Hand-over from my visit to a dealer who sells and hires out cleaning machines to solar-park service crews.

They want a remote-controlled robot that drives over tilted solar panels and brushes them clean with water. Their crews now do this with poles, and the rows are too long to reach across safely. They expect to take 200 a year.

**The work**
- It washes a strip 1100 mm wide and travels at 20 m/min or more.
- Panels tilt up to 15 degrees and are wet. Frames stand up to 5 mm above the glass, and only soft material may touch the glass.
- It must stop by itself before it drives off the end of a row. If power fails, it must stay where it is.
- It runs on 24 V and draws 380 W at work, for 3 hours on a charge. Air temperature reaches 50 °C in full sun.

**Water**
- The crew's pump gives 20 L/min at up to 6 bar, through a hose with a G1/4 male end.
- About 2 kg of filled hose hangs on the robot, and a snagged hose can pull with 100 N. The robot turns at the end of every pass and must never run over the hose.

**Handling**
- Two people lift it from the van onto the row, so 50 kg at most, batteries included.
- The van's load space takes 1300 mm across and 400 mm in height.
- Hire machines come back worn and go out again the next morning. Brush setting, drive adjustment and battery changes must need only hand tools, in the dealer's yard.

**Our side**
We are a sheet-metal and machining shop. At this volume we make no moulds or casting tools, and one fitter builds each robot at a bench.

**Design reasoning**

**What the slope, the hose and the brush ask of the drive**

I size the drive at the 50 kg limit plus 2 kg of hose. On 15 degrees that pulls downhill with 52 × 9.81 × sin 15° = 132 N. A snagged hose adds 100 N. A brush working at 5.5 N m on a 70 mm radius can add 5.5 / 0.07 = 79 N. Together that is 311 N.

Three hours at 380 W take 1140 Wh. Two 24 V, 26 Ah packs would hold 1248 Wh, too little once they have lost a tenth, so I take two of 30 Ah, which hold 1440 Wh. I choose motors rated at 100 W for each side's drive and 180 W for the brush; at the 380 W drawn they run below these ratings.

**Belts or wheels on wet glass**

Four wheels with 80 mm tyres, each touching over about 20 mm, would press 490 N onto 6400 mm², or 77 kPa. Two belts 80 mm wide, touching over 350 mm, bring the average to 9 kPa, and they bridge a frame edge where a wheel drops off it. I choose rubber T10 belts with steel cords, a soft diamond tread and a guide rib.

Each side has a 100 W, 3000 rpm motor on a 40:1 worm gearbox. That gives 0.32 × 40 × 0.6, about 7.5 N m, at 75 rpm. A 30-tooth pulley moves 300 mm of belt a turn, so the speed is 22.5 m/min. The two pulleys pull 2 × 7.5 / 0.0477 = 314 N at rated torque, just over the 311 N. The 13 N m peak covers belt losses.

Spring-applied brakes of 0.5 N m sit on the motors. Through the worm they hold at least 20 N m at each pulley, against 5.5 N m needed with the hose pulling.

The wheels overhang from 6 mm side plates. At the peak, 272 N of belt pull puts 272 × 82.5 / 29 = 774 N on the outer of the two 6002 shaft bearings, before belt tension. The bearings sit in their own housing, which keeps that load off the gearbox.

**One roller, driven from behind**

Three 400 mm discs would also cover the strip, but they make the head 400 mm deep where a roller is 140 mm, and they need three drives. I take one roller.

A motor in line with it would reach 568 + 165 + 568 = 1301 mm across before any coupling, which is too wide. Inside the roller it doesn't fit, since the motor is 56 mm in diameter and the tube's bore 42 mm. So the motor lies behind the head's beam and drives through a 1:1 06B chain in a case only 28 mm deep. Its 12:1 gearbox gives 5.5 N m at 250 rpm. At the 8.5 N m peak the chain pulls 8.5 / 0.0184 = 462 N. A jackshaft with its own bearing in the drive plate carries that pull close beside the sprocket.

**A head that rides over frames and follows bristle wear**

A head bolted rigidly to the chassis would jam on a frame and lose contact as the bristles wear. I hang it on two pins. It can ride up 25 degrees and falls back on a brass nut on an M8 bolt. Eight turns of that nut press new bristles about 17 mm deep, and the remaining travel makes up for wear.

**Keeping the hose away from the belts**

A hose dragged from a fixed tail would be run over at the first turn. I carry it on a boom that swivels all round, with a rotary union on its axis. The farthest corner of the head comes to 668 mm from that axis when the head lifts, so the boom tube reaches 686 mm.

With 100 N at its end the tube sees 64.5 N m at the weld, or 33 MPa in 35 × 2.5 mm tube, against about 65 MPa yield in welded 6063. The hose slot sees about as much, in unwelded metal. The two 6004 swivel bearings stand 30 mm apart and see 67 / 0.03 = 2.2 kN each, against a static rating of about 5 kN.

The boom stands on the lid, so a 6 mm plate and a channel under the lid spread its moment. The price is that the boom must be locked aft before the lid is opened.

Four 5 L/min nozzles stand 262 mm apart. From about 67 mm up, each 130-degree fan covers 2 × 67 × tan 65° = 287 mm, so they overlap. With the head wound right down for worn bristles they stand only 37 mm up and cover about 160 mm each, and the brush must spread the water between them.

**One dry box, and the heat inside it**

Separate enclosures on an open frame would need a sealed passage at both ends of every lead. One welded hull holds packs, drivers and track motors, and only the brush lead and two sensor leads pass its walls through glands. The beacon's lead passes the lid inside an O-ring.

The drivers are screwed to the walls, which carry their heat away. Foam lines the lid against the sun and stands between the packs and the track motors. The packs lie at the rear to balance the head. Clips hold the outside leads off the brush, belts and glass, and the water tube passes close to the head's pivot, where it moves least.

**Making 200 a year without moulds**

- **Hull, lid, sensor brackets:** aluminium 5052 sheet, laser cut and folded, with an inner radius about equal to the thickness on most of them. Hull and lid are powder coated white, the hull after welding.
- **Frame and beam:** 20 × 40 slotted profile, sawn, then tapped at the ends or, for the crossbar, drilled. Slot nuts save most of the drilling.
- **Road wheels and idlers:** 1600 wheels and 400 idlers turned from acetal bar. Acetal creeps and grows in the heat, so the bearings sit in sprung tolerance rings.
- **Drive pulleys:** turned aluminium, cut with a stock module 3 hob. Its gaps are deeper than the standard's, which leaves room for grit.
- **Pivots, end plates, chain case:** milled 6061, with inside corners round enough for a cutter.
- **Skid under the chain case:** a strip of 3 mm EPDM rubber sheet, punched for the drain and glued round the case's nose.
- **Shafts and axles:** turned stainless steel.

Motors, gearboxes, belts, roller, packs, drivers, bearings and fittings are bought.

**Bench order and yard service**

The hull comes first, then side plates, rails, axles, drives, wheels and belts. Tray and packs follow from above, then the lid and boom. The head is built separately and hung on its two pins.

Each belt is tightened by a screw that a hexagon key reaches from the front, and 25 mm of let-off lets it slip off over the wheels. The chain has a jack screw outside its case. To take the head off, pull two pins, the brush's plug, a sensor plug and the water tube.

**Check against the brief**

- **1100 mm strip:** to be tested. The tufts span 1090 mm, and I count on the pressed bristles to splay. If they don't, the end tufts must lean outward. The outer fans reach about 14 mm short of each side with new bristles and 77 mm short with fully worn ones, and there the brush must carry the water.
- **20 m/min:** met, 22.5 on paper.
- **15 degrees:** the drive meets it. Without a snag it needs 132 + 79 = 211 N of the 314 N rated. With one it has only 3 N left before belt losses, which call on the motors' peak torque, 2 × 13 / 0.0477 = 545 N. Grip on wet glass is to be tested: at 44 kg with the hose, it takes a friction coefficient of 191 / 417 = 0.46, or 0.70 with a snag. A tread that gives less must be changed. An eye in the rear wall takes a safety line.
- **Stays put without power:** the brakes meet it. Grip is again to be tested, here at 212 / 417 = 0.51 with the hose pulling.
- **5 mm frames, soft contact:** met with new bristles, when the hull clears the glass by 17 mm and the chain case by 26 mm, or 23 mm under its skid; tipping over a frame takes about 13 mm of that. Set for fully worn bristles, the case hangs only 9 mm up. Its lowest point lies 283 mm ahead of the idlers and the centre of mass 110 mm behind them, so as the robot tips forward over a frame the case can dip by 5 × 283 / 110 = 13 mm and would strike the glass bare, unless the bristles hold the head up. So a rubber skid wraps its nose, with a hole at the drain. To pass a frame it must be thinner than 9 − 5 = 4 mm; at 3 mm it has 1 mm to spare. When it touches down, the head can ride up on its pins. That setting is to be tested. If the skid catches, the nut's travel must be shortened.
- **Stops at the row's end:** to be tested. I estimate a 70 mm stop at 15 degrees. The front sensors look 195 mm ahead of the idlers, but the rear ones only 80 mm behind the drive pulleys. With 10 mm to spare on an estimate, the robot must reverse more slowly or carry its rear sensors further back.
- **24 V, 380 W, 3 hours:** met with fresh packs at the 16 A working current, 60 / 16 = 3.75 h. With every motor at rated torque it is 22 A and 2.7 h. Packs of 26 Ah would give 52 / 16 = 3.2 h and fall just short with a tenth of their capacity lost. A larger case doesn't fit, so each pack has ten 3 Ah cells in parallel instead of 2.6 Ah ones. That adds about 0.2 kg a pack but gives 0.8 × 60 / 16 = 3 h with a fifth lost, to be checked on aged packs.
- **50 °C:** missed for a full run. I estimate packs at 52 to 58 °C after three hours in 35 °C air, against a 60 °C limit, with nothing taken off for the white paint. Hotter days need shorter runs. Each pack switches itself off at 60 °C, and without a warning the robot would then stop out of the crew's reach. So a thin lead takes each pack's thermistor to the controller, which at 55 °C makes the beacon flash in groups: time to drive back. A rise of 23 °C in three hours is 7.7 °C an hour, so the last 5 °C take 39 minutes. Even at twice that rate 19 minutes are left, enough for over 400 m. In 50 °C air the packs may warm by only 10 °C, not 17 to 23, so hull and lid are white, and a heat run must show what more cooling they need. Drivers and motors must be worked out for that air too.
- **Water:** the union is laid out for 6 bar and the coupling is G1/4 female. The nozzles pass 20 L/min at 3 bar. The 6 mm bore of the outlet elbow runs at 11.8 m/s, so the pressure left at the nozzles is to be tested; under 3 bar, the elbow needs a wider bore.
- **Hose:** 100 N is met in the tube and swivel bearings; the boom's foot and the lid's hinges and latches are to be tested. The boom reaches 18 mm past every corner. How the slack hose trails is to be tested; if it can reach a belt, the boom must be longer.
- **50 kg:** met, at an estimated 42 kg, though that is 5 kg over my own 37 kg budget. The handles centre on the centre of mass, near y = 200, and their grips reach from 164 to 236. With the handles 32 mm further back the grips would begin at 196, and the robot could tip as it is carried.
- **1300 × 400 mm:** met, 1165 across and 346 high.
- **Hand tools:** met for brush, belts, chain and packs.
- **200 a year without moulds:** met. The one fitter's hours for each robot are still to be worked out.
- **Remote control:** a 2.4 GHz receiver and aerial are in the model. Their range, and a stop when the signal fails, are to be tested.

The further cooling must be settled before the first delivery, and the model that follows doesn't have it yet.

design.py (build123d, millimetres) builds the pieces and their assembly, and ends with product, the parts list, where each made piece names the folder of its shop programs. Its other words: bodies: what moves as one, the first standing still; joins: how the copies of a body hold; joints: a tree, each at 0 in the pose drawn; stops: copies that meet at the end of a range; loops: pins that close a linkage; couples: gears, screws, belts and cables; rolls: how it runs on the floor; cables: drawn only; order: each copy with the way it comes from, and how far; show: about six seconds of the product at work; along: threaded on before the wire is fixed; digs: goes into the ground; yearly: how many are made in a year; spec: the ratings, loads, sizes and flows of such a product; drives: what moves each axis; tools: tool points with their payload. Part 1 of 5:

FILE: design.py
"""Tracked solar panel washing robot: 24 V, 380 W, one roller brush of 1100 mm.

The robot drives toward -y, and its left side is +x. y = 0 is the hull's front wall.
The head has its own frame (x, u, v): u runs from the brush axis back along the end plates, v is square to them.
"""
import math

from build123d import *
from build123d.topology import SkipClean


X, Y, Z = Vector(1, 0, 0), Vector(0, 1, 0), Vector(0, 0, 1)
SIDES = (1, -1)  # left, right
UP = (Align.CENTER, Align.CENTER, Align.MIN)
DOWN = (Align.CENTER, Align.CENTER, Align.MAX)

# ---------------------------------------------------------------- threads and fits
PITCH = {3: 0.5, 4: 0.7, 5: 0.8, 6: 1, 8: 1.25}  # ISO 261, coarse
CLEAR = {3: 3.4, 4: 4.5, 5: 5.5, 6: 6.6, 8: 9}  # ISO 273, medium
G14_D, G14_PITCH, G14_DRILL, G18_D, G18_PITCH = 13.157, 1.337, 11.8, 9.728, 0.907  # G1/4 and G1/8 to ISO 228
CLINCH_HOLE = {3: 4.2, 4: 5.4}
STANDOFF_D = {3: 4.2, 4: 7.1}
SLIP, TIGHT = 0.03, 0.012  # off a shaft that slides into its hub; on the seat of a turning inner ring (m5)
SEAT = 0.02  # off the seat of an outer ring or a key (N7, P9)
RING_WAVE, RING_GRIP = 0.7, 0.04  # a tolerance ring holds each bearing in acetal: its waves are squeezed from 0.85 to 0.7, and the seat grows 0.08 a side at 70 C
SLIDE = 0.02  # play of a bearing ring that slides into its place
EDGE = 0.5  # lead-in chamfers
EDGE_BREAK = 0.3  # taken off the cut edges that a hand meets
B6000, B6002, B6004 = (10, 26, 8, 15.1), (15, 32, 9, 20.4), (20, 42, 12, 27)  # ball bearings, all 2RS: bore, outside, width, over the inner ring
B6804, B6902 = (20, 32, 7, 23.2), (15, 28, 7, 19.2)

# ---------------------------------------------------------------- 20 x 40 profile, slot 6
CELL = 20
SLOT_OPEN, SLOT_LIP, SLOT_WIDE, SLOT_WALL, SLOT_DEEP, SLOT_FLOOR = 6.2, 1.8, 11, 3.4, 6.5, 4.8
CORE_D, CORE_TAP, PROFILE_R = 4.2, 16, 1.5
ROWS = (-CELL / 2, CELL / 2)  # the two slots of a wide face
CAP_T = 3

# ---------------------------------------------------------------- hull and frame
SHEET, BEND_R = 2, 2
HULL_W, HULL_L, HULL_TOP = 396, 555, 206
FLOOR_Z, KNEE_Z, BOW_RUN = 17, 70, 63  # the sloped bow and the floor
JOGGLE, JOGGLE_Z = 8, 176  # the end walls step in behind the lid's skirt
HULL_X = HULL_W / 2
WALL_X = HULL_X - SHEET
DECK_Z = FLOOR_Z + SHEET
PLATE_T = 6  # side plates
PLATE_X = HULL_X + PLATE_T
RAIL_X, RAIL_Z, RAIL_L, CROSSBAR_L = PLATE_X + CELL / 2, 135, 428, 616
SLOT_Z = [RAIL_Z + row for row in ROWS]
RAIL_SCREWS = [(y, z) for y in (70, 230, 390) for z in SLOT_Z]
HULL_BOLT_X = 78
CROSSBAR_HOLES = [(s * x, row) for s in SIDES for x in (HULL_BOLT_X, RAIL_X) for row in ROWS]
HANDLE_Y, HANDLE_PITCH, HANDLE_OUT, HANDLE_GRIP, HANDLE_FOOT = 200, 120, 52, 72, 6  # the grips centre on the robot's centre of mass
LEAD_GLAND = (28, 97)  # y, z of the brush lead's gland; the other side takes a vent
FRONT_GLAND, REAR_GLAND = (-135, 97), (-105, 135)  # x, z of the sensor leads
STOP_AT, ISOLATOR_AT, AERIAL_AT = (-145, 100), (145, 100), (0, 155)  # x, z in the rear wall
PANEL_HOLE, AERIAL_HOLE = 22.3, 6.5  # for 22 mm controls to IEC 60947-5-1 and an SMA bulkhead
EYE_AT, EYE_WASHER = (0, 38), (8.4, 24, 2)  # x, z of the eye for the safety line, low in the rear wall
EYE_RING, EYE_COLLAR, EYE_SHANK = (20, 36), (20, 6), 13  # DIN 580 M8: bore and outside; diameter and height; length

# ---------------------------------------------------------------- tracks
BELT_PITCH, TEETH = 10, 30  # T10 to ISO 17396
BELT_W, TRACK_X, AXLE_Z = 80, 252, 55
IDLER_Y, DRIVE_Y = 90, 440
PULLEY_D, PULLEY_W = 93.65, 70  # standard tip diameter for 30 teeth
TOOTH_H, TOOTH_ROOT, TOOTH_TIP = 2.5, 5.3, 3.5
HOB_MODULE, HOB_ANGLE = 3, 14.5  # a stock hob cuts gaps 6.8 wide for the belt's teeth, deeper than the standard's, which leaves room for grit
HOB_SHIFT = (PULLEY_D / HOB_MODULE - TEETH) / 2 - 1
GUIDE_W, GUIDE_H, GROOVE_W = 10, 6.5, 11.5  # the rib that keeps the belt on; it stands 4 over the teeth
TREAD_H, TREAD_ACROSS, TREAD_ROWS, TREAD_GAP = 2, 8, 140, 1.6
BELT_R = PULLEY_D / 2 + 0.02
WHEEL_X = TRACK_X - PULLEY_W / 2  # inner face of all wheels
HUB_L, RECESS_D = 45, 72  # the drive pulley is dished
IDLER_D, IDLER_BORE, IDLER_RECESS = PULLEY_D - 2 * TOOTH_H, 28, 7  # plain: it rolls on the belt's teeth, as the road wheels do
WHEEL_HOLES, PULLEY_HOLE, IDLER_HOLE = 6, (21, 25), (16, 28)  # lightening holes: how many, and their diameter and distance from the axis
ROAD_D, ROAD_BORE, ROAD_Y = 50, 21, (187, 244, 301, 358)
ROAD_Z = AXLE_Z - BELT_R + TOOTH_H + ROAD_D / 2
COLLAR_T, SEAT_Z, END_PLAY = 8, WHEEL_X - PLATE_X, 0.5
ROAD_HEX, ROAD_TAIL, ROAD_PILOT, ROAD_THREAD, ROAD_SCREW = 17, 20, 10, 8, 5  # stub axles
IDLER_SQUARE, IDLER_HEAD, IDLER_SCREW, PULLEY_SCREW, END_TAP = 25, 9.5, 8, 6, 14
IDLER_COLLAR_D, IDLER_SPACER, IDLER_WASHER = 32, (15.5, 20), (8.4, 21, 4)
TAKE_UP, LET_OFF = 3, 25  # the idler's slot: forward to tension the belt, back to slip its rib over the pulleys
IDLER_SLOT_Y = IDLER_Y + (LET_OFF - TAKE_UP) / 2
TAKE_UP_PLATE, TAKE_UP_T, TAKE_UP_PITCH = (80, 60), 4, (62, 42)  # the slot lies in a plate of its own, outside the sealed hull
TAKE_UP_SCREWS = [(IDLER_SLOT_Y + a * TAKE_UP_PITCH[0] / 2, AXLE_Z + b * TAKE_UP_PITCH[1] / 2) for a in SIDES for b in SIDES]
TAKE_UP_X = PLATE_X + TAKE_UP_T  # the take-up plate lies on a packing of its own thickness, which makes room for the axle's head
PLATE_FRONT, JACK_X = 50, TAKE_UP_X - IDLER_HEAD / 2  # the jack screw draws that head toward the side plate's front edge; a key turns it from the front, beside the belt
JACK_L, JACK_H, JACK_T, JACK_PITCH, JACK_TAP, JACK_SLOT, JACK_SCREW_L = 12, 32, 10, 20, 12, 6.5, 80
JACK_BLOCK_SCREWS = [(PLATE_FRONT - JACK_L / 2, AXLE_Z + k * JACK_PITCH / 2) for k in SIDES]
GUARD_R, GUARD_WASHER, GRILLE, GRILLE_AT, GRILLE_PITCH, GRILLE_SLOTS = 34, 2, (30, 7), (142, 66), 12, 21  # the guard lies inside the belt's loop, 10 clear of its teeth
GUARD_X = WHEEL_X + PULLEY_W + END_PLAY + GUARD_WASHER
PLATE_OUTLINE = [(PLATE_FRONT, 153), (410, 153), (480, 83), (480, 19), (70, 19), (PLATE_FRONT, 39)]
PLATE_WINDOWS, WINDOW = [(215, 82), (330, 82)], (100, 52)
HOUSING_X, HOUSING_D, NOSE_D, NOSE_X, SEAL = 158, 68, 40, 211, (20, 28, 6)
INNER_BEARING_X, OUTER_BEARING_X = 165, 194
CLIP_32 = (33.7, 1.3)  # groove to DIN 472
GEARBOX_PCD, GEARBOX_PILOT, GEARBOX_BORE, GEARBOX_W, GEARBOX_HALF = 55, 45, 11, 42, 35  # worm gearbox of size 025
WORM_UP, WORM_FACE, WORM_RATIO = 25, 45, 40
GEARBOX_X = HOUSING_X - GEARBOX_W / 2
GEARBOX_BOLTS = [(a * GEARBOX_PCD / 8 ** 0.5, b * GEARBOX_PCD / 8 ** 0.5) for a in SIDES for b in SIDES]
SHAFT_X, GEAR_KEY_X, PULLEY_KEY_X = 120, 138, 238
GEAR_KEY, PULLEY_KEY, SPROCKET_KEY = (4, 20, 2.5), (5, 25, 3), (4, 16, 2.5)  # DIN 6885 A: width, length, depth in the shaft
MOTOR_D, MOTOR_L, MOTOR_FLANGE, MOTOR_PILOT, MOTOR_SHAFT = 57, 76, 5, 38.1, 8  # NEMA 23 face
MOTOR_BOLTS = [(a * 23.57, b * 23.57) for a in SIDES for b in SIDES]
BRAKE_D, BRAKE_L = 46, 25
BRAKE_BOLTS = [(20 * math.cos(math.radians(a)), 20 * math.sin(math.radians(a))) for a in (60, 180, 300)]

# ---------------------------------------------------------------- lid
LID_T, LID_W, LID_Z, SKIRT_Z, LIP = 1.5, 402, 213, 180, 7
LIP_R = 2  # on the lips' corners
HINGE_X, HINGE_Z, HINGE_SIZE, HINGE_PITCH, HINGE_T, KNUCKLE = 122, 179, 40, 25, 5, 11
HINGE_SCREW_X = [s * HINGE_X + k * HINGE_PITCH / 2 for s in SIDES for k in SIDES]
LATCH_X, HOOK_Z = 135, 188
LATCH_W, LATCH_REACH, LATCH_PIVOT, LATCH_DRAW, LATCH_HOLE, LATCH_PITCH = 24, 32, 4.4, 4.5, -10, 12  # butterfly latch 24 x 65
HOOK_W, HOOK_T, HOOK_OUT, CAM_AT, KEEPER_HOLE = 17, 1.5, 5.5, 13, 13.5  # its sliding hook and catch plate
LATCH_Z = HOOK_Z - LATCH_REACH
LATCH_SCREWS, KEEPER_SCREWS = ([(s * LATCH_X + k * LATCH_PITCH / 2, z) for s in SIDES for k in SIDES] for z in (LATCH_Z + LATCH_HOLE, HOOK_Z + KEEPER_HOLE))
BEACON_Y, BEACON_D, BEACON_BASE, BEACON_H = 470, 72, 9, 38
BEACON_PITCH, BEACON_STUD, BEACON_HOLE, BEACON_SEAL = 50, 11, 10, 60  # two M4 studs and the lead, inside an O-ring
BACKING_W, BACKING_T, BACKING_Y, BACKING_TIP_Y, BACKING_KNEE = 340, 6, (18, 76), (30, 56), 60  # a plate across the lid, under the boom's foot
CHANNEL_W, CHANNEL_H, CHANNEL_END, CHANNEL_NOSE_Y = 104, 28, 510, (24, 46)  # a channel along the lid; its legs run on under the plate
CHANNEL_Z = LID_Z - LID_T
LID_SEAL, LID_SEAL_Y = (12, 8), 3  # width and height of a sponge strip in the lid, and where its ends begin; the hull's rim presses 2.5 into it
LINING_T, LINING_X, LINING_Y = 12, 186, (78, 538)  # foam keeps the sun's heat in the lid
STAY_REACH, STAY_SLOPE = 45, 45  # the stay block rises from the front wall
STAY_LOW = (SHEET + STAY_REACH, RAIL_Z + STAY_REACH * math.tan(math.radians(STAY_SLOPE)))
STAY_HIGH, STAY_L, STAY_STROKE = (177, 180), 185, 60  # y, z of the gas spring's eyes: just past centre when shut, so that it holds the lid down
STAY_EYE, STAY_SHOULDER, STAY_THREAD = 6, 8, 9.5  # shoulder screws to ISO 7379
STAY_BLOCK_T, STAY_BLOCK_L, STAY_LUG_T, STAY_LUG_L, STAY_EDGE, STAY_TAP = 15, 74, 10, 34, 10, 10  # cut from 40 and 20 flat bar

# ---------------------------------------------------------------- boom; heights count from the top of the foot
SWIVEL_Y, FOOT_Z, FOOT_T, FOOT_W, FOOT_SPAN, FOOT_L = 42, 255, 4, 70, 104, 54
FOOT_SCREWS = [(a * 44.5, SWIVEL_Y + b * 18) for a in SIDES for b in SIDES]
BACKING_SCREWS = [(s * 19, SWIVEL_Y) for s in SIDES]  # under the foot
POST_FLANGE, POST_PILOT, POST_SCREW_R = (46, 9), 24, 18  # the post is flanged to the foot's underside by four screws
POST_SCREWS = [Vector(POST_SCREW_R, 0).rotate(Axis.Z, 45 + 90 * k) for k in range(4)]
POST_TAIL = FOOT_T + POST_FLANGE[1]
POST_BORE, UNION_D, UNION_GAP, POST_TOP = 9, 16, 0.2, 68  # the gap is twice what the cap can shift and rock, so that only the O-rings touch its bore
LOW_BEARING, HIGH_BEARING, POST_SPACER, O_RINGS = 6, 36, (20.5, 26), (56, 63)
O_GROOVE, CLIP_20, RING_42 = (12.8, 2.7), (19, 1.3), (43.2, 1.6)  # grooves: diameter, width
SLEEVE_D, SLEEVE_Z, SLEEVE_LIP, SLEEVE_RIM = 52, (3, 60), 37, (56, 3)
UNION_Z = HIGH_BEARING + B6004[2]
CAP_D, CAP_TOP, CAP_FLANGE, CAP_RELIEF, CAP_DEEP, PORT_Z, PORT_FLAT = 37, 91, 7, (32, 5), 37, 77, 16
UNION_PIN, UNION_PIN_L, CAP_SLOT = 4, 8, 5  # a pin in the sleeve takes the cap round by a slot, without pushing it aside
UNION_PIN_YAW, WEEP_YAW, UNION_WEEP = 180, 130, 4  # from the boom; a second slot and a hole drain a leak over the upper bearing
BOOM_D, BOOM_WALL, BOOM_L, BOOM_Z, BOOM_YAW = 35, 2.5, 686, 35, 2
HOSE_SLOT_AT, HOSE_SLOT = 367, (64, 20)
BUSH_D, BUSH_FLANGE, BUSH_L, BUSH_BORE = 36, 4, 15, 20
BUSH_PIN, BUSH_PIN_L, BUSH_PIN_AT = 3, 6, 8  # from underneath, this far from the tube's end
BOOM_PARK = 180 - BOOM_YAW  # straight back, where it is locked before the lid is opened or the robot carried
LOCK_R, LOCK_Z, LOCK_W, LOCK_T = 42, 18, 20, 12  # an index plunger behind the sleeve drops into a tongue on the foot
PLUNGER_D, PLUNGER_PITCH, PLUNGER_THREAD, PLUNGER_PIN, PLUNGER_TRAVEL, PLUNGER_HEX, PLUNGER_KNOB = 10, 1, 17, 5, 5, (13, 6), (21, 20)
HOSE_D, HOSE_BORE, PORT_YAW, BARB_HEX, BARB_L = 14, 9, -25, 32, 20
TAIL_HEXAGONS = [(0, 13), (15, 14)]  # start and length of the nipple's hexagon and of the union nut
HOSE_LEAD, HOSE_BEND = 48, 100  # straight out of the port, and the radius of its bends
HOSE_WAY = [(155, -32, 71), (275, -2, 63), (348, 0, 62), (415, 0, 33), (702, 0, 33), (750, 13, 17)]  # corners: along the boom, across, up
HOSE_END_WAY = (Vector(HOSE_WAY[-1]) - Vector(HOSE_WAY[-2])).normalized()

# ---------------------------------------------------------------- head
BRUSH_D, BRUSH_L, BRUSH_Y, HEAD_TILT = 140, 1100, -216, 20
BRUSH_CORE_D, BRUSH_CORE_BORE, BRUSH_CORE_L = 50, 42, 1092  # tufted sleeves on an aluminium tube
TUFTS, TUFT_ROOT, TUFT_T, TUFT_RINGS, TUFT_PITCH, END_TUFT_R = 36, 36, 2.5, 137, 8, (61, 66)  # a tuft of bristles is drawn as one spike
BEAM_L, BEAM_U = 1116, 101
BEAM_X, BEAM_FRONT, BEAM_REAR = BEAM_L / 2, BEAM_U - CELL / 2, BEAM_U + CELL / 2
END_T, END_HOLE, SINK_D, SINK_H = 10, 24, 10, 5.5
DRIVE_SEAT, IDLE_SEAT = (B6902[1] - SEAT, B6902[2]), (B6902[1] + SLIDE, B6902[2] + 1)  # diameter, depth; the idle bearing floats
CORNER_L, CORNER_T, CORNER_RIB, CORNER_WEB, CORNER_SCREW = 50, 6, 30, 3, 40
PLUG_L, PLUG_FLANGE, STUB_COLLAR, CROSS_PIN = 36, 4, 19, 5
CROSS_PIN_X = (TUFT_RINGS / 2 - 3) * TUFT_PITCH
STUB_IN = BEAM_X - BRUSH_CORE_L / 2 + PLUG_L
CHAIN_PITCH, CHAIN_ROLLER, CHAIN_SPAN, SPROCKET_TEETH = 9.525, 6.35, 16, 12  # 06B-1 to ISO 606
SPROCKET_T, SPROCKET_L, SPROCKET_HUB, SPROCKET_BORE, SPROCKET_SCREW, CHAIN_X = 5.3, 19, 25, 12, 10, 576.5
SPROCKET_KEY_X, SHAFT_END_X = 583.5, 593
CHAIN_KINK, SHOE_L, SHOE_W, SHOE_H, SHOE_R, SHOE_HOLE = 8, 30, 25, 7.5, 60, 3.5  # a shoe bends the slack lower strand by this angle and takes up its wear
MOTOR_U = CHAIN_SPAN * CHAIN_PITCH * (1 + math.cos(math.radians(CHAIN_KINK))) / 2
CASE_W, CASE_H, CASE_WALL, CASE_POST, CASE_SCREWS, GASKET_T = 55, 28, 3, 13, (29, 123), 1
CASE_X = BEAM_X + END_T + 0.8 * GASKET_T  # the gasket is squeezed by a fifth
CASE_BOSS, WEEP_D = (10, 4), 3  # radius and height of the boss for the shoe's jack screw; a drain at the case's low end
SKID_T, SKID_ARC, SKID_HOLE = 3, (-170, -130, -90), 6  # a rubber skid round the case's nose, for when it dips to the glass: start, middle and end in degrees; its hole leaves the drain open
JACKSHAFT_X, JACKSHAFT_D, JACKSHAFT_BEARING_X = 544, 22, BEAM_X + END_T - B6804[2]  # the motor's sprocket runs on a shaft of its own, in a sealed bearing in the drive plate; it is thicker for its socket
JACKSHAFT_SCREW, JACKSHAFT_RELIEF = 7, (16, 3)
GEARMOTOR_X, GEARMOTOR_L, GEARMOTOR_D, GEARMOTOR_PILOT = 539, 165, 56, 28
GEARMOTOR_SHAFT, GEARMOTOR_KEY_Z = (12, 25), 14
GEARMOTOR_BOLTS = [(a * 15.9, b * 15.9) for a in SIDES for b in SIDES]  # M5 on a 45 circle
REAR_BOLTS, FRONT_BOLTS = GEARMOTOR_BOLTS[:2], GEARMOTOR_BOLTS[2:]  # the front two pass through the drive plate as well
CRADLE_D, CRADLE_T, CRADLE_SPIGOT, CRADLE_WINDOW = 58, 5, 2.5, (-9, -3)  # it centres the gearbox in the drive plate, and lies open behind and over the window's corner
CRADLE_L = BEAM_X - GEARMOTOR_X
COVER_T, COVER_X, COVER_TAB_X, COVER_V, COVER_U, COVER_SLOPE, COVER_SCREWS = 1.5, (383, 544), 557, 36, 170, 64, (394, 549)
PIVOT_Y, PIVOT_Z, PIVOT_X, PIN_D, BUSH_OD = -84, 136, 259, 10, 12
LUG_T, LUG_BASE = 14, 8
BRACKET_W, BRACKET_R, BRACKET_LOW, BRACKET_PITCH = 60, 18, 110, 38
HEAD_LUG_X, HEAD_LUG_W, HEAD_LUG_R, HEAD_LUG_PITCH = PIVOT_X + LUG_T + 1, 68, 16, 48
CENTRE_W, CENTRE_TOP, CENTRE_BACK, CENTRE_OUT, CENTRE_KNEE, CENTRE_RIB, CENTRE_SCREW_X = 98, 153, 6, 28, 123, 9, 29
SHELF_Z, TAB_W, TAB_T, TAB_Z = (87, 95), 30, 16, 56  # the tab under the shelf
STOP_T, STOP_TOP, STOP_SPARE_V, TONGUE_W, TONGUE_V, FORK_W, FORK_V = 14, 36, 27, 36, -66, 9, -38
DEPTH_Z, DEPTH_NUT_R, DEPTH_NUT_NOSE, DEPTH_NUT_BACK, THIN_NUT, HEAD_LIFT = 68, 12, 11, 8, 4, 25  # the nut's ends count from the centre of its ball
DEPTH_NUT_HEX = 25
ARM_X, ARM_W, ARM_T, ARM_Z, ARM_Y, ARM_R = 217, 30, 5, 165, -288, (6, 20)
CLEAT_L, CLEAT_W, CLEAT_T, CLEAT_SCREW = 44, 18, 3, 22  # on the beam's top; its screw lies this far inboard of the arm's middle
TIE_Y, TIE_W = -186, 25
SPRAY_L, SPRAY_LEG, SPRAY_T, SPRAY_Z, NOZZLE_PITCH, NOZZLE_OUT, NOZZLE_HOLE, GUSSET = 816, 25, 3, 110, 262, 15, 10, 18
SPRAY_SCREWS, SPRAY_SCREW_Z = (-8.5, 8.5), 123  # on both sides of a gusset
NOZZLE_X = [(k - 1.5) * NOZZLE_PITCH for k in range(4)]
NOZZLE_Y = ARM_Y - NOZZLE_OUT
TUBE_D, TUBE_BORE, TUBE_UP, FITTING_ARM, TUBE_STOP = 10, 7.5, 24, 23, 9
FEED_RISE = 40  # the feed tube leaves its tee backward at this slope, and is clipped under the tie and on the stop plate
CLIP_W, CLIP_T, CLIP_SCREW, CLIP_TAP = 10, 1.2, 13, 8  # P-clip for the tube: the screw counts from the tube's axis

# ---------------------------------------------------------------- edge sensors: two under the head's beam and two beside the hull's rear end, all outside the belts
SENSOR_D, SENSOR_Z, SENSOR_CAP = 18, (-24, 14), 8
FRONT_SENSOR_X, FRONT_SENSOR_V, FRONT_SENSOR_REACH = 330, -58, 26
WORKING_DROP = 7.5  # of the head, with the bristles 17 deep: the front sensors then stand plumb
FRONT_SENSOR_LEAN = HEAD_TILT + WORKING_DROP
REAR_SENSOR_X, REAR_SENSOR_Y, REAR_SENSOR_Z, REAR_SENSOR_T = TRACK_X + BELT_W / 2 + 8, 520, 48, 4  # on arms from the hull's sides
SENSOR_BRACKET_W, SENSOR_SCREWS, REAR_SENSOR_UP = 30, (-8, 8), 22  # the screws lie side by side, at the rear this far over the fold

# ---------------------------------------------------------------- what keeps the outside leads off the brush, the belts and the glass
BRUSH_LEAD_D, SENSOR_LEAD_D = 7, 5
BEAM_CLIP_X, BEAM_CLIP_SCREW = 170, 11.5  # a P-clip low on the beam's back
REAR_CLIP_X, REAR_CLIP_SCREW, REAR_FEED_Z = 180, 10.5, 56  # P-clips on studs in the rear wall; the feed runs under the lead from sensor to sensor
REAR_LEAD_Y, REAR_LEAD_Z = HULL_L + CLIP_T + SENSOR_LEAD_D / 2, REAR_SENSOR_Z + SENSOR_Z[1] + SENSOR_CAP / 2
CLIP_STUDS = [(k * REAR_CLIP_X, REAR_LEAD_Z + REAR_CLIP_SCREW) for k in (1, 0, -1)] + [(-REAR_CLIP_X, REAR_FEED_Z - REAR_CLIP_SCREW)]
STRIP_L, STRIP_W, STRIP_T, STRIP_LEG, STRIP_DEEP, STRIP_BARB = 480, 8, 0.8, 0.6, 3.8, 0.4  # a cover strip for slot 6 shuts the front sensors' lead in under the beam

# ---------------------------------------------------------------- batteries and electrics
PACK_W, PACK_L, PACK_H, PACK_Y, PACK_PLAY, MAT_T = 80, 210, 140, 410, 0.3, 3
PACK_TOP = DECK_Z + MAT_T + PACK_H
PACK_SOCKETS, PACK_STRAP = {"load": 100, "charge": 124}, (20, 150, 8)  # over its foot, in the middle of its front; the carrying strap's width, length and height
HOLDER_FOOT, HOLDER_TOP_W, HOLDER_EAR, HOLDER_EAR_Z, HOLDER_NECK_Z, HOLDER_STUD_X, HOLDER_HOLE_Y = 24, 50, 25, (14, 70), 90, 60, 15
HOLDER_X = PACK_W + PACK_PLAY
HOLDER_H = PACK_TOP + MAT_T - DECK_Z
HOLDER_Y = PACK_L / 2 + PACK_PLAY
HOLDER_STUDS = [(a * HOLDER_STUD_X, PACK_Y + b * (HOLDER_Y + HOLDER_HOLE_Y)) for a in SIDES for b in SIDES]
CLAMP_T = 4
SHIELD_H, SHIELD_T = 150, 10  # foam between the packs and the track motors
TRAY_W, TRAY_Y, TRAY_RIM, TRAY_POST = 340, (70, 276), 14, 15
TRAY_Z = FLOOR_Z + TRAY_POST + SHEET
TRAY_SCREWS = [(x, y) for x in (-45, 45) for y in (78, 238)] + [(x, 170) for x in (-152, 152)]
TRACK_DRIVER_AT, BRUSH_DRIVER_AT = PLATE_WINDOWS[0], (0, 105)  # y, z on the hull's sides and x, z on its front wall, which take their heat
DIODE_AT, FUSE_AT, CONTROL_FUSE_AT, CONTACTOR_AT, BUS_AT, RECEIVER_AT, BOARD_AT = (0, 216), (0, 178), (105, 162), (0, 142), (0, 102), (-105, 166), (-105, 110)
DRIVER, DIODE, FUSE, CONTACTOR, BUS = (104, 60, 30), (76, 32, 22), (76, 22, 20), (76, 36, 44), (96, 24, 18)  # length over the feet, width, height
CHOPPER_AT, CHOPPER = (0, 256), (76, 32, 28)
UNIT_FOOT, UNIT_EAR, DRIVER_EAR = 4, 10, 14
DRIVER_STUDS = [s * (DRIVER[0] - DRIVER_EAR) / 2 for s in SIDES]
UNITS = [(DIODE_AT, DIODE), (FUSE_AT, FUSE), (CONTROL_FUSE_AT, FUSE), (CONTACTOR_AT, CONTACTOR), (BUS_AT, BUS), (CHOPPER_AT, CHOPPER)]
UNIT_SCREWS = [(x + s * (size[0] - UNIT_EAR) / 2, y) for (x, y), size in UNITS for s in SIDES]
RECEIVER = (46, 24, 14)
BOARD_W, BOARD_L, BOARD_T, BOARD_POST = 100, 76, 1.6, 10
BOARD_HOLES = [(a * (BOARD_W / 2 - 4.5), b * (BOARD_L / 2 - 4.5)) for a in SIDES for b in SIDES]
BOARD_SCREWS = [(BOARD_AT[0] + x, BOARD_AT[1] + y) for x, y in BOARD_HOLES]
BOARD_Z = TRAY_Z - SHEET + BOARD_POST
SOCKETS = {"supply": (33, 31), "stop": (19, 31), "contactor": (7, 31), "left brake": (-5, 31), "right brake": (-17, 31), "beacon": (-29, 31),
           "left driver": (43, 13), "right driver": (43, -11), "brush driver": (29, -31), "front sensors": (8, -31), "rear sensors": (-11, -31), "receiver": (-30, -31), "left pack": (15, 0), "right pack": (21, 5)}  # on the board
SUPPLY_PITCH = 3.96  # JST VH

# ---------------------------------------------------------------- places worked out from the sizes
HEAD = Pos(0, BRUSH_Y, BRUSH_D / 2) * Rot(HEAD_TILT, 0, 0)
U, V = Y.rotate(Axis.X, HEAD_TILT), Z.rotate(Axis.X, HEAD_TILT)
SWIVEL = Pos(0, SWIVEL_Y, FOOT_Z)
BOOM = SWIVEL * Rot(0, 0, BOOM_YAW - 90)
PORT = BOOM * Rot(0, 0, PORT_YAW)
_, PIVOT_U, PIVOT_V = (HEAD.inverse() * Pos(0, PIVOT_Y, PIVOT_Z)).position
HINGE_AT = Vector(0, -KNUCKLE / 2, HINGE_Z)
STAY_LUG_X, STAY_BLOCK_X = CHANNEL_W / 2 + STAY_LUG_T, HULL_BOLT_X - STAY_BLOCK_T / 2  # the faces between which the gas spring's eyes lie
STAY_X = (STAY_LUG_X + STAY_BLOCK_X) / 2
STAY_A, STAY_B = Vector(STAY_X, *STAY_LOW), Vector(STAY_X, *STAY_HIGH)
STAY_WAY, STAY_SHUT = (STAY_B - STAY_A).normalized(), (STAY_B - STAY_A).length


def on_head(x, u, v):
    return (HEAD * Pos(x, u, v)).position


def tongue_y(u, z, tilt):
    """Where the stop plate's face at u passes the height z, with the head tilted so far."""
    tilt = math.radians(tilt)
    return PIVOT_Y - (PIVOT_U - u + (z - PIVOT_Z) * math.sin(tilt)) / math.cos(tilt)


def lid_opening():
    """The angle at which the gas spring is fully out."""
    low, high = (Vector(0, *eye) - HINGE_AT for eye in (STAY_LOW, STAY_HIGH))
    spread = math.acos((low.length ** 2 + high.length ** 2 - STAY_L ** 2) / (2 * low.length * high.length))
    return math.degrees(spread + math.atan2(low.Z, low.Y) - math.atan2(high.Z, high.Y))


DEPTH_BOLT_Y = tongue_y(BEAM_REAR, DEPTH_Z - 6.5, HEAD_TILT - HEAD_LIFT)  # its head catches the lifted tongue
DEPTH_NUT_U = BEAM_REAR + STOP_T + math.sqrt(DEPTH_NUT_R ** 2 - FORK_W ** 2 / 4)  # centre of its ball nose, which sits in the fork
DEPTH_NUT_Y, DEPTH_END_Y = tongue_y(DEPTH_NUT_U, DEPTH_Z, HEAD_TILT), -CELL - TAB_T - THIN_NUT - DEPTH_NUT_BACK  # with the bristles just touching, and wound right back


def head_drop(y):
    """How far the head sinks with the depth nut's ball at y."""
    ahead, below = PIVOT_Y - y, PIVOT_Z - DEPTH_Z
    return math.degrees(math.asin((PIVOT_U - DEPTH_NUT_U) / math.hypot(ahead, below)) - math.atan2(ahead, below)) - HEAD_TILT


# ================================================================ sketches and cutters that several pieces share
def at(point, axis=Z, x_dir=None):
    """A place at point, with its z along axis."""
    axis = Vector(axis)
    return Plane(Vector(point), x_dir=x_dir or (Z if abs(axis.X) > 0.9 else X), z_dir=axis).location


def outward(side, x, y, z):
    """A place on one side of the robot, with its z pointing out and its x up."""
    return at((side * x, y, z), side * X)


def folded(line, t, r, side=1):
    """Section of bent sheet: line is one face, the metal lies to its left (side 1) or right; r is the inner radius, or one for each bend."""
    points = [Vector(*p) for p in line]
    ways = [(b - a).normalized() for a, b in zip(points, points[1:])]
    normals = [Z.cross(way) * side for way in ways]
    mitres = [normals[0], *((a + b) / (1 + a.dot(b)) for a, b in zip(normals, normals[1:])), normals[-1]]
    far = [p + m * t for p, m in zip(points, mitres)]
    radii = r if isinstance(r, tuple) else (r,) * len(points)
    with BuildSketch() as section:
        with BuildLine():
            Polyline(*points, *far[::-1], close=True)
        make_face()
        for k, (a, b) in enumerate(zip(ways, ways[1:])):
            inner, outer = (far, points) if a.cross(b).Z * side > 0 else (points, far)
            fillet(section.vertices().sort_by_distance(outer[k + 1])[0], radii[k] + t)
            fillet(section.vertices().sort_by_distance(inner[k + 1])[0], radii[k])
    return section.sketch


def turned(start, outside, bore=(), edge=EDGE):
    """Half section of a turned piece from z = start: outside and bore are rows of (diameter, z where it ends). Outer corners are chamfered."""
    def stairs(rows):
        ends = [start] + [z for _, z in rows]
        return [Vector(d / 2, z) for k, (d, _) in enumerate(rows) for z in ends[k:k + 2]]

    corners, points = stairs(outside) + stairs(bore or [(0, outside[-1][1])])[::-1], []
    for before, p, after in zip(corners[-1:] + corners, corners, corners[1:] + corners[:1]):
        a, b = p - before, after - p
        cut = min(edge, 0.4 * a.length, 0.4 * b.length)
        points += [p - a.normalized() * cut, p + b.normalized() * cut] if edge and p.X > 0 and a.cross(b).Z > 0 else [p]
    with BuildSketch(Plane.XZ) as section:
        with BuildLine():
            Polyline(*points, close=True)
        make_face()
    return section.sketch


def tapped(d, depth, pitch=None):
    """What drill and tap take out, from z = 0 down: the thread, the drilled run-out and the drill's point."""
    pitch = pitch or PITCH[d]
    r, floor = round(d - pitch + 0.01, 1) / 2, depth + 3 * pitch
    with BuildPart() as hole:
        with BuildSketch(Plane.XZ):
            Polygon((0, 0), (0, -floor - r * math.tan(math.radians(20))), (r, -floor), (r, -depth), (d / 2, -depth), (d / 2, 0), align=None)
        revolve(axis=Axis.Z)
    return hole.part


def keyway(key, d, z, tight=SEAT):
    """Sketch of a key's seat in the +x side of a shaft, on its floor."""
    width, length, depth = key
    with BuildSketch(Plane.YZ.offset(d / 2 - depth)) as seat:
        with Locations((0, z)):
            SlotOverall(length, width - tight, rotation=90)
    return seat.sketch


def hexagon(flats, z=0):
    with BuildSketch(Plane.XY.offset(z)) as section:
        RegularPolygon(flats / 2, 6, major_radius=False)
    return section.sketch


def profile_section():
    """20 x 40 profile, its wide faces toward +x and -x."""
    half = [(SLOT_OPEN / 2, 0), (SLOT_OPEN / 2, SLOT_LIP), (SLOT_WIDE / 2, SLOT_LIP), (SLOT_WIDE / 2, SLOT_WALL), (SLOT_FLOOR / 2, SLOT_DEEP)]
    slot = [(a, CELL / 2 - b) for a, b in half] + [(-a, CELL / 2 - b) for a, b in half[::-1]]
    void = [(CELL / 2 - SLOT_LIP, CELL / 2 - SLOT_WIDE / 2 - SLOT_LIP), (SLOT_WIDE / 2 + 0.7, CELL / 2 - SLOT_WIDE / 2 - SLOT_LIP), (SLOT_FLOOR / 2, SLOT_DEEP)]
    void += [(-a, b) for a, b in void[::-1]]
    with BuildSketch() as section:
        RectangleRounded(CELL, 2 * CELL, PROFILE_R)
        with Locations(*[Location((0, row), turn) for row in ROWS for turn in (-90, 90, 0 if row > 0 else 180)]):
            Polygon(*slot[::-1], align=None, mode=Mode.SUBTRACT)
        Polygon(*void, *[(a, -b) for a, b in void[::-1]], align=None, mode=Mode.SUBTRACT)
        with Locations(*[(0, row) for row in ROWS]):
            Circle(CORE_D / 2, mode=Mode.SUBTRACT)
    return section.sketch


def corner_section():
    """Extruded corner bracket: two legs, a diagonal web, and a screw port in the hollow."""
    inner = CORNER_RIB - CORNER_WEB * 2 ** 0.5
    with BuildSketch() as section:
        Polygon((0, 0), (CORNER_L, 0), (CORNER_L, CORNER_T), (CORNER_RIB, CORNER_T), (CORNER_T, CORNER_RIB), (CORNER_T, CORNER_L), (0, CORNER_L), align=None)
        Polygon((4, 4), (inner + 3, 4), (4, inner + 3), align=None, mode=Mode.SUBTRACT)
        with Locations((8, 8)):
            Circle(4.6)
        with Locations((6, 6)):
            Rectangle(4, 4)
        with Locations((8, 8)):
            Circle(CORE_D / 2, mode=Mode.SUBTRACT)
            Rectangle(6, 2.6, rotation=45, align=(Align.MIN, Align.CENTER), mode=Mode.SUBTRACT)
    return section.sketch


# ================================================================ hull and frame
def hull_line():
    """Outer face of the hull, seen from the side."""
    step = [(JOGGLE, HULL_TOP), (JOGGLE, JOGGLE_Z + JOGGLE), (0, JOGGLE_Z)]
    return [*step, (0, KNEE_Z), (BOW_RUN, FLOOR_Z), (HULL_L, FLOOR_Z), *[(HULL_L - y, z) for y, z in step[::-1]]]


def make_hull():
    """Front wall, bow, floor and rear wall in one bent sheet."""
    hinges = [(x, HINGE_Z - HINGE_PITCH / 2) for x in HINGE_SCREW_X]
    front = {CLINCH_HOLE[4]: hinges, CLEAR[5]: [(s * HULL_BOLT_X, z) for s in SIDES for z in SLOT_Z], 12.2: [FRONT_GLAND],
             4: [(BRUSH_DRIVER_AT[0] + x, BRUSH_DRIVER_AT[1]) for x in DRIVER_STUDS]}
    rear = {CLINCH_HOLE[3]: LATCH_SCREWS, 12.2: [REAR_GLAND], PANEL_HOLE: [STOP_AT, ISOLATOR_AT], AERIAL_HOLE: [AERIAL_AT], CLEAR[8]: [EYE_AT], 4: CLIP_STUDS}
    with BuildPart() as hull:
        extrude(Plane.YZ * folded(hull_line(), SHEET, BEND_R), amount=WALL_X, both=True)
        for y, holes in ((0, front), (HULL_L, rear)):
            for d, places in holes.items():
                with Locations(*[at((x, y, z), Y) for x, z in places]):
                    Hole(d / 2, SHEET + 1)
        for d, places in ((STANDOFF_D[4], TRAY_SCREWS), (5, HOLDER_STUDS)):
            with Locations(*[(x, y, FLOOR_Z) for x, y in places]):
                Hole(d / 2, SHEET + 1)
    return hull.part


def running_gear_holes():
    """Holes that side plate and hull side share: diameter, and their y and z."""
    return {CLEAR[5]: RAIL_SCREWS + TAKE_UP_SCREWS, CLEAR[6]: [(DRIVE_Y + a, AXLE_Z + b) for a, b in GEARBOX_BOLTS], NOSE_D + 0.3: [(DRIVE_Y, AXLE_Z)]}


def make_hull_side():
    """Drawn flat: its x is the robot's y, its y the height."""
    line = hull_line()
    with BuildPart() as side:
        with BuildSketch() as outline:
            Polygon(*line, align=None)
            for k, corner in enumerate(line[1:-1]):
                fillet(outline.vertices().sort_by_distance((*corner, 0))[0], BEND_R + (SHEET if 0 < k < len(line) - 3 else 0))
            for d, places in {**running_gear_holes(), CLEAR[ROAD_THREAD]: [(y, ROAD_Z) for y in ROAD_Y], 16.2: [LEAD_GLAND]}.items():
                with Locations(*places):
                    Circle(d / 2, mode=Mode.SUBTRACT)
            with Locations(*JACK_BLOCK_SCREWS, *[(REAR_SENSOR_Y + a, REAR_SENSOR_Z + REAR_SENSOR_UP) for a in SENSOR_SCREWS]):
                Circle(CLEAR[5] / 2, mode=Mode.SUBTRACT)
            with Locations(*[(TRACK_DRIVER_AT[0] + a, TRACK_DRIVER_AT[1]) for a in DRIVER_STUDS]):
                Circle(4 / 2, mode=Mode.SUBTRACT)
        extrude(amount=SHEET)
    return side.part


def take_up_window():
    """The head of the idler's axle slides in here, and can't turn; the jack screw comes in from the front."""
    with BuildSketch() as window:
        with Locations((IDLER_SLOT_Y, AXLE_Z)):
            RectangleRounded(TAKE_UP + LET_OFF + IDLER_SQUARE + 5, IDLER_SQUARE + 0.4, 2)
            Rectangle(IDLER_SLOT_Y, JACK_SLOT, align=(Align.MAX, Align.CENTER))
    return window.sketch


def make_side_plate():
    """Carries the wheels of one track. Drawn flat, as the hull's side."""
    with BuildPart() as plate:
        with BuildSketch() as outline:
            Polygon(*PLATE_OUTLINE[::-1], align=None)
            fillet(outline.vertices(), 12)
            for d, places in {**running_gear_holes(), ROAD_PILOT + 0.2: [(y, ROAD_Z) for y in ROAD_Y]}.items():
                with Locations(*places):
                    Circle(d / 2, mode=Mode.SUBTRACT)
            add(take_up_window(), mode=Mode.SUBTRACT)
            with Locations(*PLATE_WINDOWS):
                RectangleRounded(*WINDOW, 12, mode=Mode.SUBTRACT)
        extrude(amount=PLATE_T)
    return plate.part


def take_up_outline():
    with BuildSketch() as outline:
        with Locations((IDLER_SLOT_Y, AXLE_Z)):
            RectangleRounded(*TAKE_UP_PLATE, 9)
        with Locations(*TAKE_UP_SCREWS):
            Circle(CLEAR[5] / 2, mode=Mode.SUBTRACT)
    return outline.sketch


def make_take_up_packing():
    """Deepens the side plate's window. Drawn flat, as the hull's side."""
    with BuildPart() as packing:
        with BuildSketch():
            add(take_up_outline())
            add(take_up_window(), mode=Mode.SUBTRACT)
        extrude(amount=TAKE_UP_T)
    return packing.part


def make_take_up_plate():
    """Covers the window; the idler's axle is clamped in its slot, and the screws are sunk to clear the belt. z = 0 is its inner face, its middle the slot's."""
    with BuildPart() as plate:
        with BuildSketch():
            with Locations((-IDLER_SLOT_Y, -AXLE_Z)):
                add(take_up_outline())
            SlotCenterToCenter(TAKE_UP + LET_OFF, B6002[0] + 0.3, mode=Mode.SUBTRACT)
        extrude(amount=TAKE_UP_T)
        with Locations((0, 0, TAKE_UP_T)):
            with GridLocations(*TAKE_UP_PITCH, 2, 2):
                CounterSinkHole(CLEAR[5] / 2, HEADS["ISO10642"][5][0] / 2, counter_sink_angle=90)
    return plate.part


def make_track_guard():
    """Keeps fingers out of the pulleys; water and grit leave through the grille. Drawn flat, as the hull's side."""
    with BuildPart() as guard:
        with BuildSketch():
            with Locations(((IDLER_Y + DRIVE_Y) / 2, AXLE_Z)):
                SlotCenterToCenter(DRIVE_Y - IDLER_Y, 2 * GUARD_R)
            with Locations(*[(y, ROAD_Z) for y in ROAD_Y]):
                Circle(CLEAR[ROAD_SCREW] / 2, mode=Mode.SUBTRACT)
            with Locations((IDLER_SLOT_Y, AXLE_Z)):  # a key reaches the idler's screw
                SlotCenterToCenter(TAKE_UP + LET_OFF, 11.5, mode=Mode.SUBTRACT)
            with Locations(GRILLE_AT):
                with GridLocations(GRILLE_PITCH, 1, GRILLE_SLOTS, 1, align=Align.MIN):
                    SlotOverall(*GRILLE, rotation=90, mode=Mode.SUBTRACT)
        extrude(amount=SHEET)
    return guard.part


def make_crossbar():
    with BuildPart() as bar:
        extrude(Plane.YZ * profile_section(), amount=CROSSBAR_L / 2, both=True)
        with Locations(*[at((x, 0, row), Y) for x, row in CROSSBAR_HOLES]):
            Hole(CLEAR[5] / 2, CELL)
    return bar.part


def tapped_profile(length, ends):
    """A length of profile along x, with its cores tapped M5 at those ends."""
    with BuildPart() as bar:
        extrude(Plane.YZ * profile_section(), amount=length / 2, both=True)
        with Locations(*[at((s * length / 2, 0, row), X) for s in ends for row in ROWS]):
            Hole(5 / 2, CORE_TAP)
    return bar.part


def make_rail():
    return tapped_profile(RAIL_L, (-1,))


# ================================================================ running gear; z points outward
ROAD_RELIEF = (round(ROAD_THREAD - 1.5 * PITCH[ROAD_THREAD], 1), 0.2 - PLATE_T - 2 * PITCH[ROAD_THREAD], 0.2 - PLATE_T)  # diameter, start and end of the groove behind the thread


def make_road_axle():
    """Stub axle from hexagon bar; z = 0 is the side plate's outer face."""
    end = SEAT_Z + PULLEY_W + END_PLAY
    floor, start, stop = ROAD_RELIEF
    with BuildPart() as axle:
        revolve(turned(-ROAD_TAIL, [(ROAD_THREAD, start), (floor, stop), (ROAD_PILOT, 0), (2 * ROAD_HEX, COLLAR_T), (B6000[0] + 4, SEAT_Z), (B6000[0] - SLIDE, end)]), axis=Axis.Z)
        extrude(hexagon(ROAD_HEX, -ROAD_TAIL), amount=ROAD_TAIL + end, dir=Z, mode=Mode.INTERSECT)
        with Locations((0, 0, end)):
            add(tapped(ROAD_SCREW, END_TAP), mode=Mode.SUBTRACT)
    return axle.part


IDLER_SPAN = PULLEY_W - IDLER_RECESS  # over both bearings


COLLAR_X = TAKE_UP_X + TAKE_UP_T


def make_idler_axle():
    """From square bar; z = 0 is the take-up plate's inner face, and the jack screw enters its head from +x.
    The screw in its end draws the head, the take-up plate, the collar and the inner rings together."""
    end = WHEEL_X - TAKE_UP_X + IDLER_SPAN - END_PLAY
    with BuildPart() as axle:
        revolve(turned(-IDLER_HEAD, [(B6002[0] - SLIDE, end)]), axis=Axis.Z)
        Box(IDLER_SQUARE, IDLER_SQUARE, IDLER_HEAD, align=DOWN)
        with Locations((0, 0, end)):
            add(tapped(IDLER_SCREW, END_TAP), mode=Mode.SUBTRACT)
        with Locations(at((-IDLER_SQUARE / 2, 0, -IDLER_HEAD / 2), -X)):
            CounterBoreHole(5 / 2, CLEAR[5] / 2, IDLER_SQUARE - JACK_TAP)
    return axle.part


def make_idler_collar():
    """Stands on the take-up plate; its nose touches the inner ring only."""
    length = WHEEL_X - COLLAR_X
    with BuildPart() as collar:
        revolve(turned(0, [(IDLER_COLLAR_D, length - 1), (IDLER_SPACER[1], length)], [(B6002[0] + 0.1, length)]), axis=Axis.Z)
    return collar.part


def make_idler_spacer():
    """Between the inner rings, so that the screw's pull stays off the balls."""
    (bore, outside), length = IDLER_SPACER, IDLER_SPAN - 2 * B6002[2]
    with BuildPart() as spacer:
        revolve(turned(0, [(outside, length)], [(bore, length)]), axis=Axis.Z)
    return spacer.part


def guide_groove(floor_r):
    """Section of the groove in which the belt's rib runs."""
    with BuildSketch(Plane.XZ) as groove:
        with Locations((floor_r, PULLEY_W / 2)):
            Rectangle(10, GROOVE_W, align=(Align.MIN, Align.CENTER))
    return groove.sketch


ROAD_GROOVE_R = ROAD_D / 2 - GUIDE_H + TOOTH_H - 0.5
PULLEY_GROOVE_R = PULLEY_D / 2 - GUIDE_H - 0.6


def wheel_bore(bearing, through, span):
    seat = bearing[1] + 2 * RING_WAVE
    return [(seat, bearing[2]), (through, span - bearing[2]), (seat, span)]


def make_road_wheel():
    with BuildPart() as wheel:
        revolve(turned(0, [(ROAD_D, PULLEY_W)], wheel_bore(B6000, ROAD_BORE, PULLEY_W)), axis=Axis.Z)
        revolve(guide_groove(ROAD_GROOVE_R), axis=Axis.Z, mode=Mode.SUBTRACT)
    return wheel.part


def lightening_holes(hole):
    return [Vector(hole[1], 0).rotate(Axis.Z, (k + 0.5) * 360 / WHEEL_HOLES) for k in range(WHEEL_HOLES)]


def track_wheel(d, bore, hole):
    """Idler or drive pulley, as turned and drilled."""
    with BuildPart() as wheel:
        revolve(turned(0, [(d, PULLEY_W)], bore), axis=Axis.Z)
        revolve(guide_groove(PULLEY_GROOVE_R), axis=Axis.Z, mode=Mode.SUBTRACT)
        with Locations(*lightening_holes(hole)):
            Hole(hole[0] / 2)
    return wheel.part


def make_idler():
    return track_wheel(IDLER_D, [*wheel_bore(B6002, IDLER_BORE, IDLER_SPAN), (B6002[1] + 3, PULLEY_W)], IDLER_HOLE)

def tooth_gap():
    """Section of the gap on the x axis: involute flanks, which are radial inside the base circle."""
    angle = math.radians(HOB_ANGLE)
    root, base, top = PULLEY_D / 2 - 2.25 * HOB_MODULE, TEETH * HOB_MODULE / 2 * math.cos(angle), PULLEY_D / 2 + 0.2
    involute = lambda a: math.tan(a) - a
    half = lambda r: math.degrees((math.pi / 2 - 2 * HOB_SHIFT * math.tan(angle)) / TEETH - involute(angle) + involute(math.acos(min(1, base / r))))
    left, right = ([Vector(r, 0).rotate(Axis.Z, s * half(r)) for r in (root, base, (base + top) / 2, top)] for s in SIDES)
    with BuildSketch() as gap:
        with BuildLine():
            for flank in (left, right):
                Line(*flank[:2])
                ThreePointArc(*flank[1:])
            Line(left[-1], right[-1])
            ThreePointArc(right[0], (root, 0), left[0])
        make_face()
        fillet(gap.vertices().sort_by(Axis.X)[:2], HOB_MODULE / 2)
    return gap.sketch


PULLEY_KEYWAY = B6002[0] / 2 + 2.3


def make_pulley_blank():
    return track_wheel(PULLEY_D, [(B6002[0], HUB_L), (RECESS_D, PULLEY_W)], PULLEY_HOLE)


def make_drive_pulley():
    with BuildPart() as pulley:
        add(make_pulley_blank())
        with BuildSketch():
            with PolarLocations(0, TEETH):
                add(tooth_gap())
        extrude(amount=PULLEY_W, dir=Z, mode=Mode.SUBTRACT)
        Box(PULLEY_KEYWAY, PULLEY_KEY[0], HUB_L, align=(Align.MIN, Align.CENTER, Align.MIN), mode=Mode.SUBTRACT)
    return pulley.part


def make_jack_block():
    """z = 0 lies on the hull's side. It bears on the side plate's front edge, and takes the head of the jack screw, which runs along y."""
    with BuildPart() as block:
        Box(JACK_H, JACK_L, JACK_T, align=UP)
        with Locations(*[(k * JACK_PITCH / 2, 0, 0) for k in SIDES]):
            Hole(5 / 2)
        with Locations(at((0, 0, JACK_X - HULL_X), Y)):
            Hole(CLEAR[5] / 2)
    return block.part


HOUSING_CLIP_Z = INNER_BEARING_X - HOUSING_X - CLIP_32[1]


def make_bearing_housing():
    """z = 0 is the face on which the gearbox sits. The outer rings slide in, between the shoulder and a circlip."""
    bore = [(GEARBOX_PILOT, 2.5), (B6002[1] + SLIDE, OUTER_BEARING_X + B6002[2] - HOUSING_X), (SEAL[1], NOSE_X - HOUSING_X)]
    with BuildPart() as housing:
        revolve(turned(0, [(HOUSING_D, WALL_X - HOUSING_X), (NOSE_D, NOSE_X - HOUSING_X)], bore), axis=Axis.Z)
        with Locations((0, 0, HOUSING_CLIP_Z)):
            Cylinder(CLIP_32[0] / 2, CLIP_32[1], align=UP, mode=Mode.SUBTRACT)
        with Locations(*GEARBOX_BOLTS):
            Hole(CLEAR[6] / 2)
    return housing.part


SHAFT_L = WHEEL_X + HUB_L - 0.5 - SHAFT_X


def make_drive_shaft():
    """z = 0 is its end in the gearbox."""
    d, width = B6002[0], B6002[2]
    rows = [(GEARBOX_BORE - SLIP, INNER_BEARING_X - 2), (d + TIGHT, INNER_BEARING_X + width), (d + 4, OUTER_BEARING_X), (d + TIGHT, OUTER_BEARING_X + width), (d - SLIP, SHAFT_X + SHAFT_L)]
    with BuildPart() as shaft:
        revolve(turned(0, [(size, x - SHAFT_X) for size, x in rows]), axis=Axis.Z)
        extrude(keyway(GEAR_KEY, GEARBOX_BORE, GEAR_KEY_X - SHAFT_X), amount=d, dir=X, mode=Mode.SUBTRACT)
        extrude(keyway(PULLEY_KEY, d, PULLEY_KEY_X - SHAFT_X), amount=d, dir=X, mode=Mode.SUBTRACT)
        with Locations((0, 0, SHAFT_L)):
            add(tapped(PULLEY_SCREW, END_TAP), mode=Mode.SUBTRACT)
    return shaft.part


def make_seal_sleeve():
    """The lip seal runs on it; it sets the pulley off the outer bearing."""
    length = WHEEL_X - OUTER_BEARING_X - B6002[2]
    with BuildPart() as sleeve:
        revolve(turned(0, [(SEAL[0], length)], [(B6002[0], length)]), axis=Axis.Z)
    return sleeve.part


# ================================================================ lid, stay and battery holders
BEACON_HOLES = {CLEAR[4]: [(s * BEACON_PITCH / 2, BEACON_Y) for s in SIDES], BEACON_HOLE: [(0, BEACON_Y)]}


def make_lid():
    x, corner = LID_W / 2, 2 * LID_T + 0.3  # relief where two bends meet
    sides = [(-x - LIP, SKIRT_Z - LIP + 4), (-x, SKIRT_Z + 4), (-x, LID_Z)]
    with BuildPart() as lid:
        extrude(Plane.XZ.offset(-corner) * folded(sides + [(-a, b) for a, b in sides[::-1]], LID_T, LID_T, -1), amount=HULL_L - 2 * corner, dir=Y)
        fillet(lid.edges().filter_by(Plane.XZ).group_by(Axis.Z)[0], LIP_R)
        extrude(Plane.YZ * folded([(0, SKIRT_Z), (0, LID_Z), (HULL_L, LID_Z), (HULL_L, SKIRT_Z)], LID_T, LID_T, -1), amount=x - corner, both=True)
        with Locations(*[(0, y, SKIRT_Z) for y in (LID_T / 2, HULL_L - LID_T / 2)]):  # the end skirts cover the corners
            Box(LID_W, LID_T, LID_Z - SKIRT_Z - corner, align=UP)
        with Locations(*[at((a, 0, HINGE_Z + HINGE_PITCH / 2), Y) for a in HINGE_SCREW_X]):
            Hole(CLINCH_HOLE[4] / 2, 2 * LID_T)
        with Locations(*[at((a, HULL_L, z), Y) for a, z in KEEPER_SCREWS]):
            Hole(CLINCH_HOLE[3] / 2, 2 * LID_T)
        for d, places in {CLEAR[5]: FOOT_SCREWS + BACKING_SCREWS, **BEACON_HOLES}.items():
            with Locations(*[(a, b, LID_Z) for a, b in places]):
                Hole(d / 2, 2 * LID_T)
    return lid.part


def make_backing_plate():
    """Takes the foot's screws, and carries the boom's sideways moment out to the lid's skirts. z = 0 is its underside."""
    half = [(BACKING_KNEE, BACKING_Y[0]), *[(BACKING_W / 2, y) for y in BACKING_TIP_Y], (BACKING_KNEE, BACKING_Y[1])]
    with BuildPart() as plate:
        with BuildSketch() as outline:
            Polygon(*half, *[(-a, b) for a, b in half[::-1]], align=None)
            fillet(outline.vertices(), 8)
            with Locations(*FOOT_SCREWS, *BACKING_SCREWS):
                Circle(5 / 2, mode=Mode.SUBTRACT)
        extrude(amount=BACKING_T)
    return plate.part


def make_lid_channel():
    """Carries the boom's fore and aft moment from the backing plate to the back of the lid."""
    x, low, under = CHANNEL_W / 2, CHANNEL_Z - CHANNEL_H, CHANNEL_Z - BACKING_T
    with BuildPart() as channel:
        extrude(Plane.XZ.offset(-BACKING_Y[1]) * folded([(-x, low), (-x, CHANNEL_Z), (x, CHANNEL_Z), (x, low)], SHEET, BEND_R, -1), amount=CHANNEL_END - BACKING_Y[1], dir=Y)
        with BuildSketch(Plane.YZ.offset(-x), Plane.YZ.offset(x - SHEET)):  # the noses slope to clear the hull's rim as the lid swings
            Polygon((CHANNEL_NOSE_Y[0], under), (CHANNEL_NOSE_Y[0], under - 2 * SHEET), (CHANNEL_NOSE_Y[1], low), (BACKING_Y[1], low), (BACKING_Y[1], under), align=None)
        extrude(amount=SHEET)
        for d, places in BEACON_HOLES.items():
            with Locations(*[(a, b, CHANNEL_Z) for a, b in places]):
                Hole(d / 2, 2 * SHEET)
    return channel.part


def make_lid_lining():
    """On each side of the channel, whose leg lies at x = 0; notched for the stay lug."""
    with BuildPart() as lining:
        with BuildSketch():
            with Locations((0, LINING_Y[0])):
                RectangleRounded(LINING_X - CHANNEL_W / 2, LINING_Y[1] - LINING_Y[0], 5, align=Align.MIN)
            with Locations((0, STAY_HIGH[0])):
                RectangleRounded(2 * STAY_LUG_T + 10, 2 * STAY_EDGE + 10, 5, mode=Mode.SUBTRACT)
        extrude(amount=LINING_T)
    return lining.part


def make_channel_lining():
    """Between the channel's bends, with a slot for the beacon's nuts and lead."""
    with BuildPart() as lining:
        with BuildSketch():
            with Locations((0, LINING_Y[0])):
                RectangleRounded(CHANNEL_W - 2 * (SHEET + BEND_R), CHANNEL_END - LINING_Y[0], 5, align=(Align.CENTER, Align.MIN))
            with Locations((0, BEACON_Y)):
                SlotCenterToCenter(BEACON_PITCH, 20, mode=Mode.SUBTRACT)
        extrude(amount=LINING_T)
    return lining.part


STAY_BLOCK = Pos(HULL_BOLT_X, SHEET, RAIL_Z) * Rot(STAY_SLOPE, 0, 0)
STAY_BLOCK_BOLTS = [STAY_BLOCK.inverse() * at((HULL_BOLT_X, SHEET, z), -Y) for z in SLOT_Z]
STAY_BLOCK_EYE = STAY_BLOCK.inverse() * at((STAY_BLOCK_X, *STAY_LOW), -X)


def make_stay_block():
    """Flat bar along y. Its mitred end stands inside the front wall, on the crossbar's two left bolts; it carries the gas spring's front eye."""
    mitre = CELL * math.tan(math.radians(STAY_SLOPE))
    with BuildPart() as block:
        with BuildSketch(Plane.YZ):
            Polygon((-mitre, -CELL), (STAY_BLOCK_L, -CELL), (STAY_BLOCK_L, CELL), (mitre, CELL), align=None)
        extrude(amount=STAY_BLOCK_T / 2, both=True)
        with Locations(*STAY_BLOCK_BOLTS):
            add(tapped(5, STAY_TAP), mode=Mode.SUBTRACT)
        with Locations(STAY_BLOCK_EYE):
            Hole(5 / 2)
    return block.part
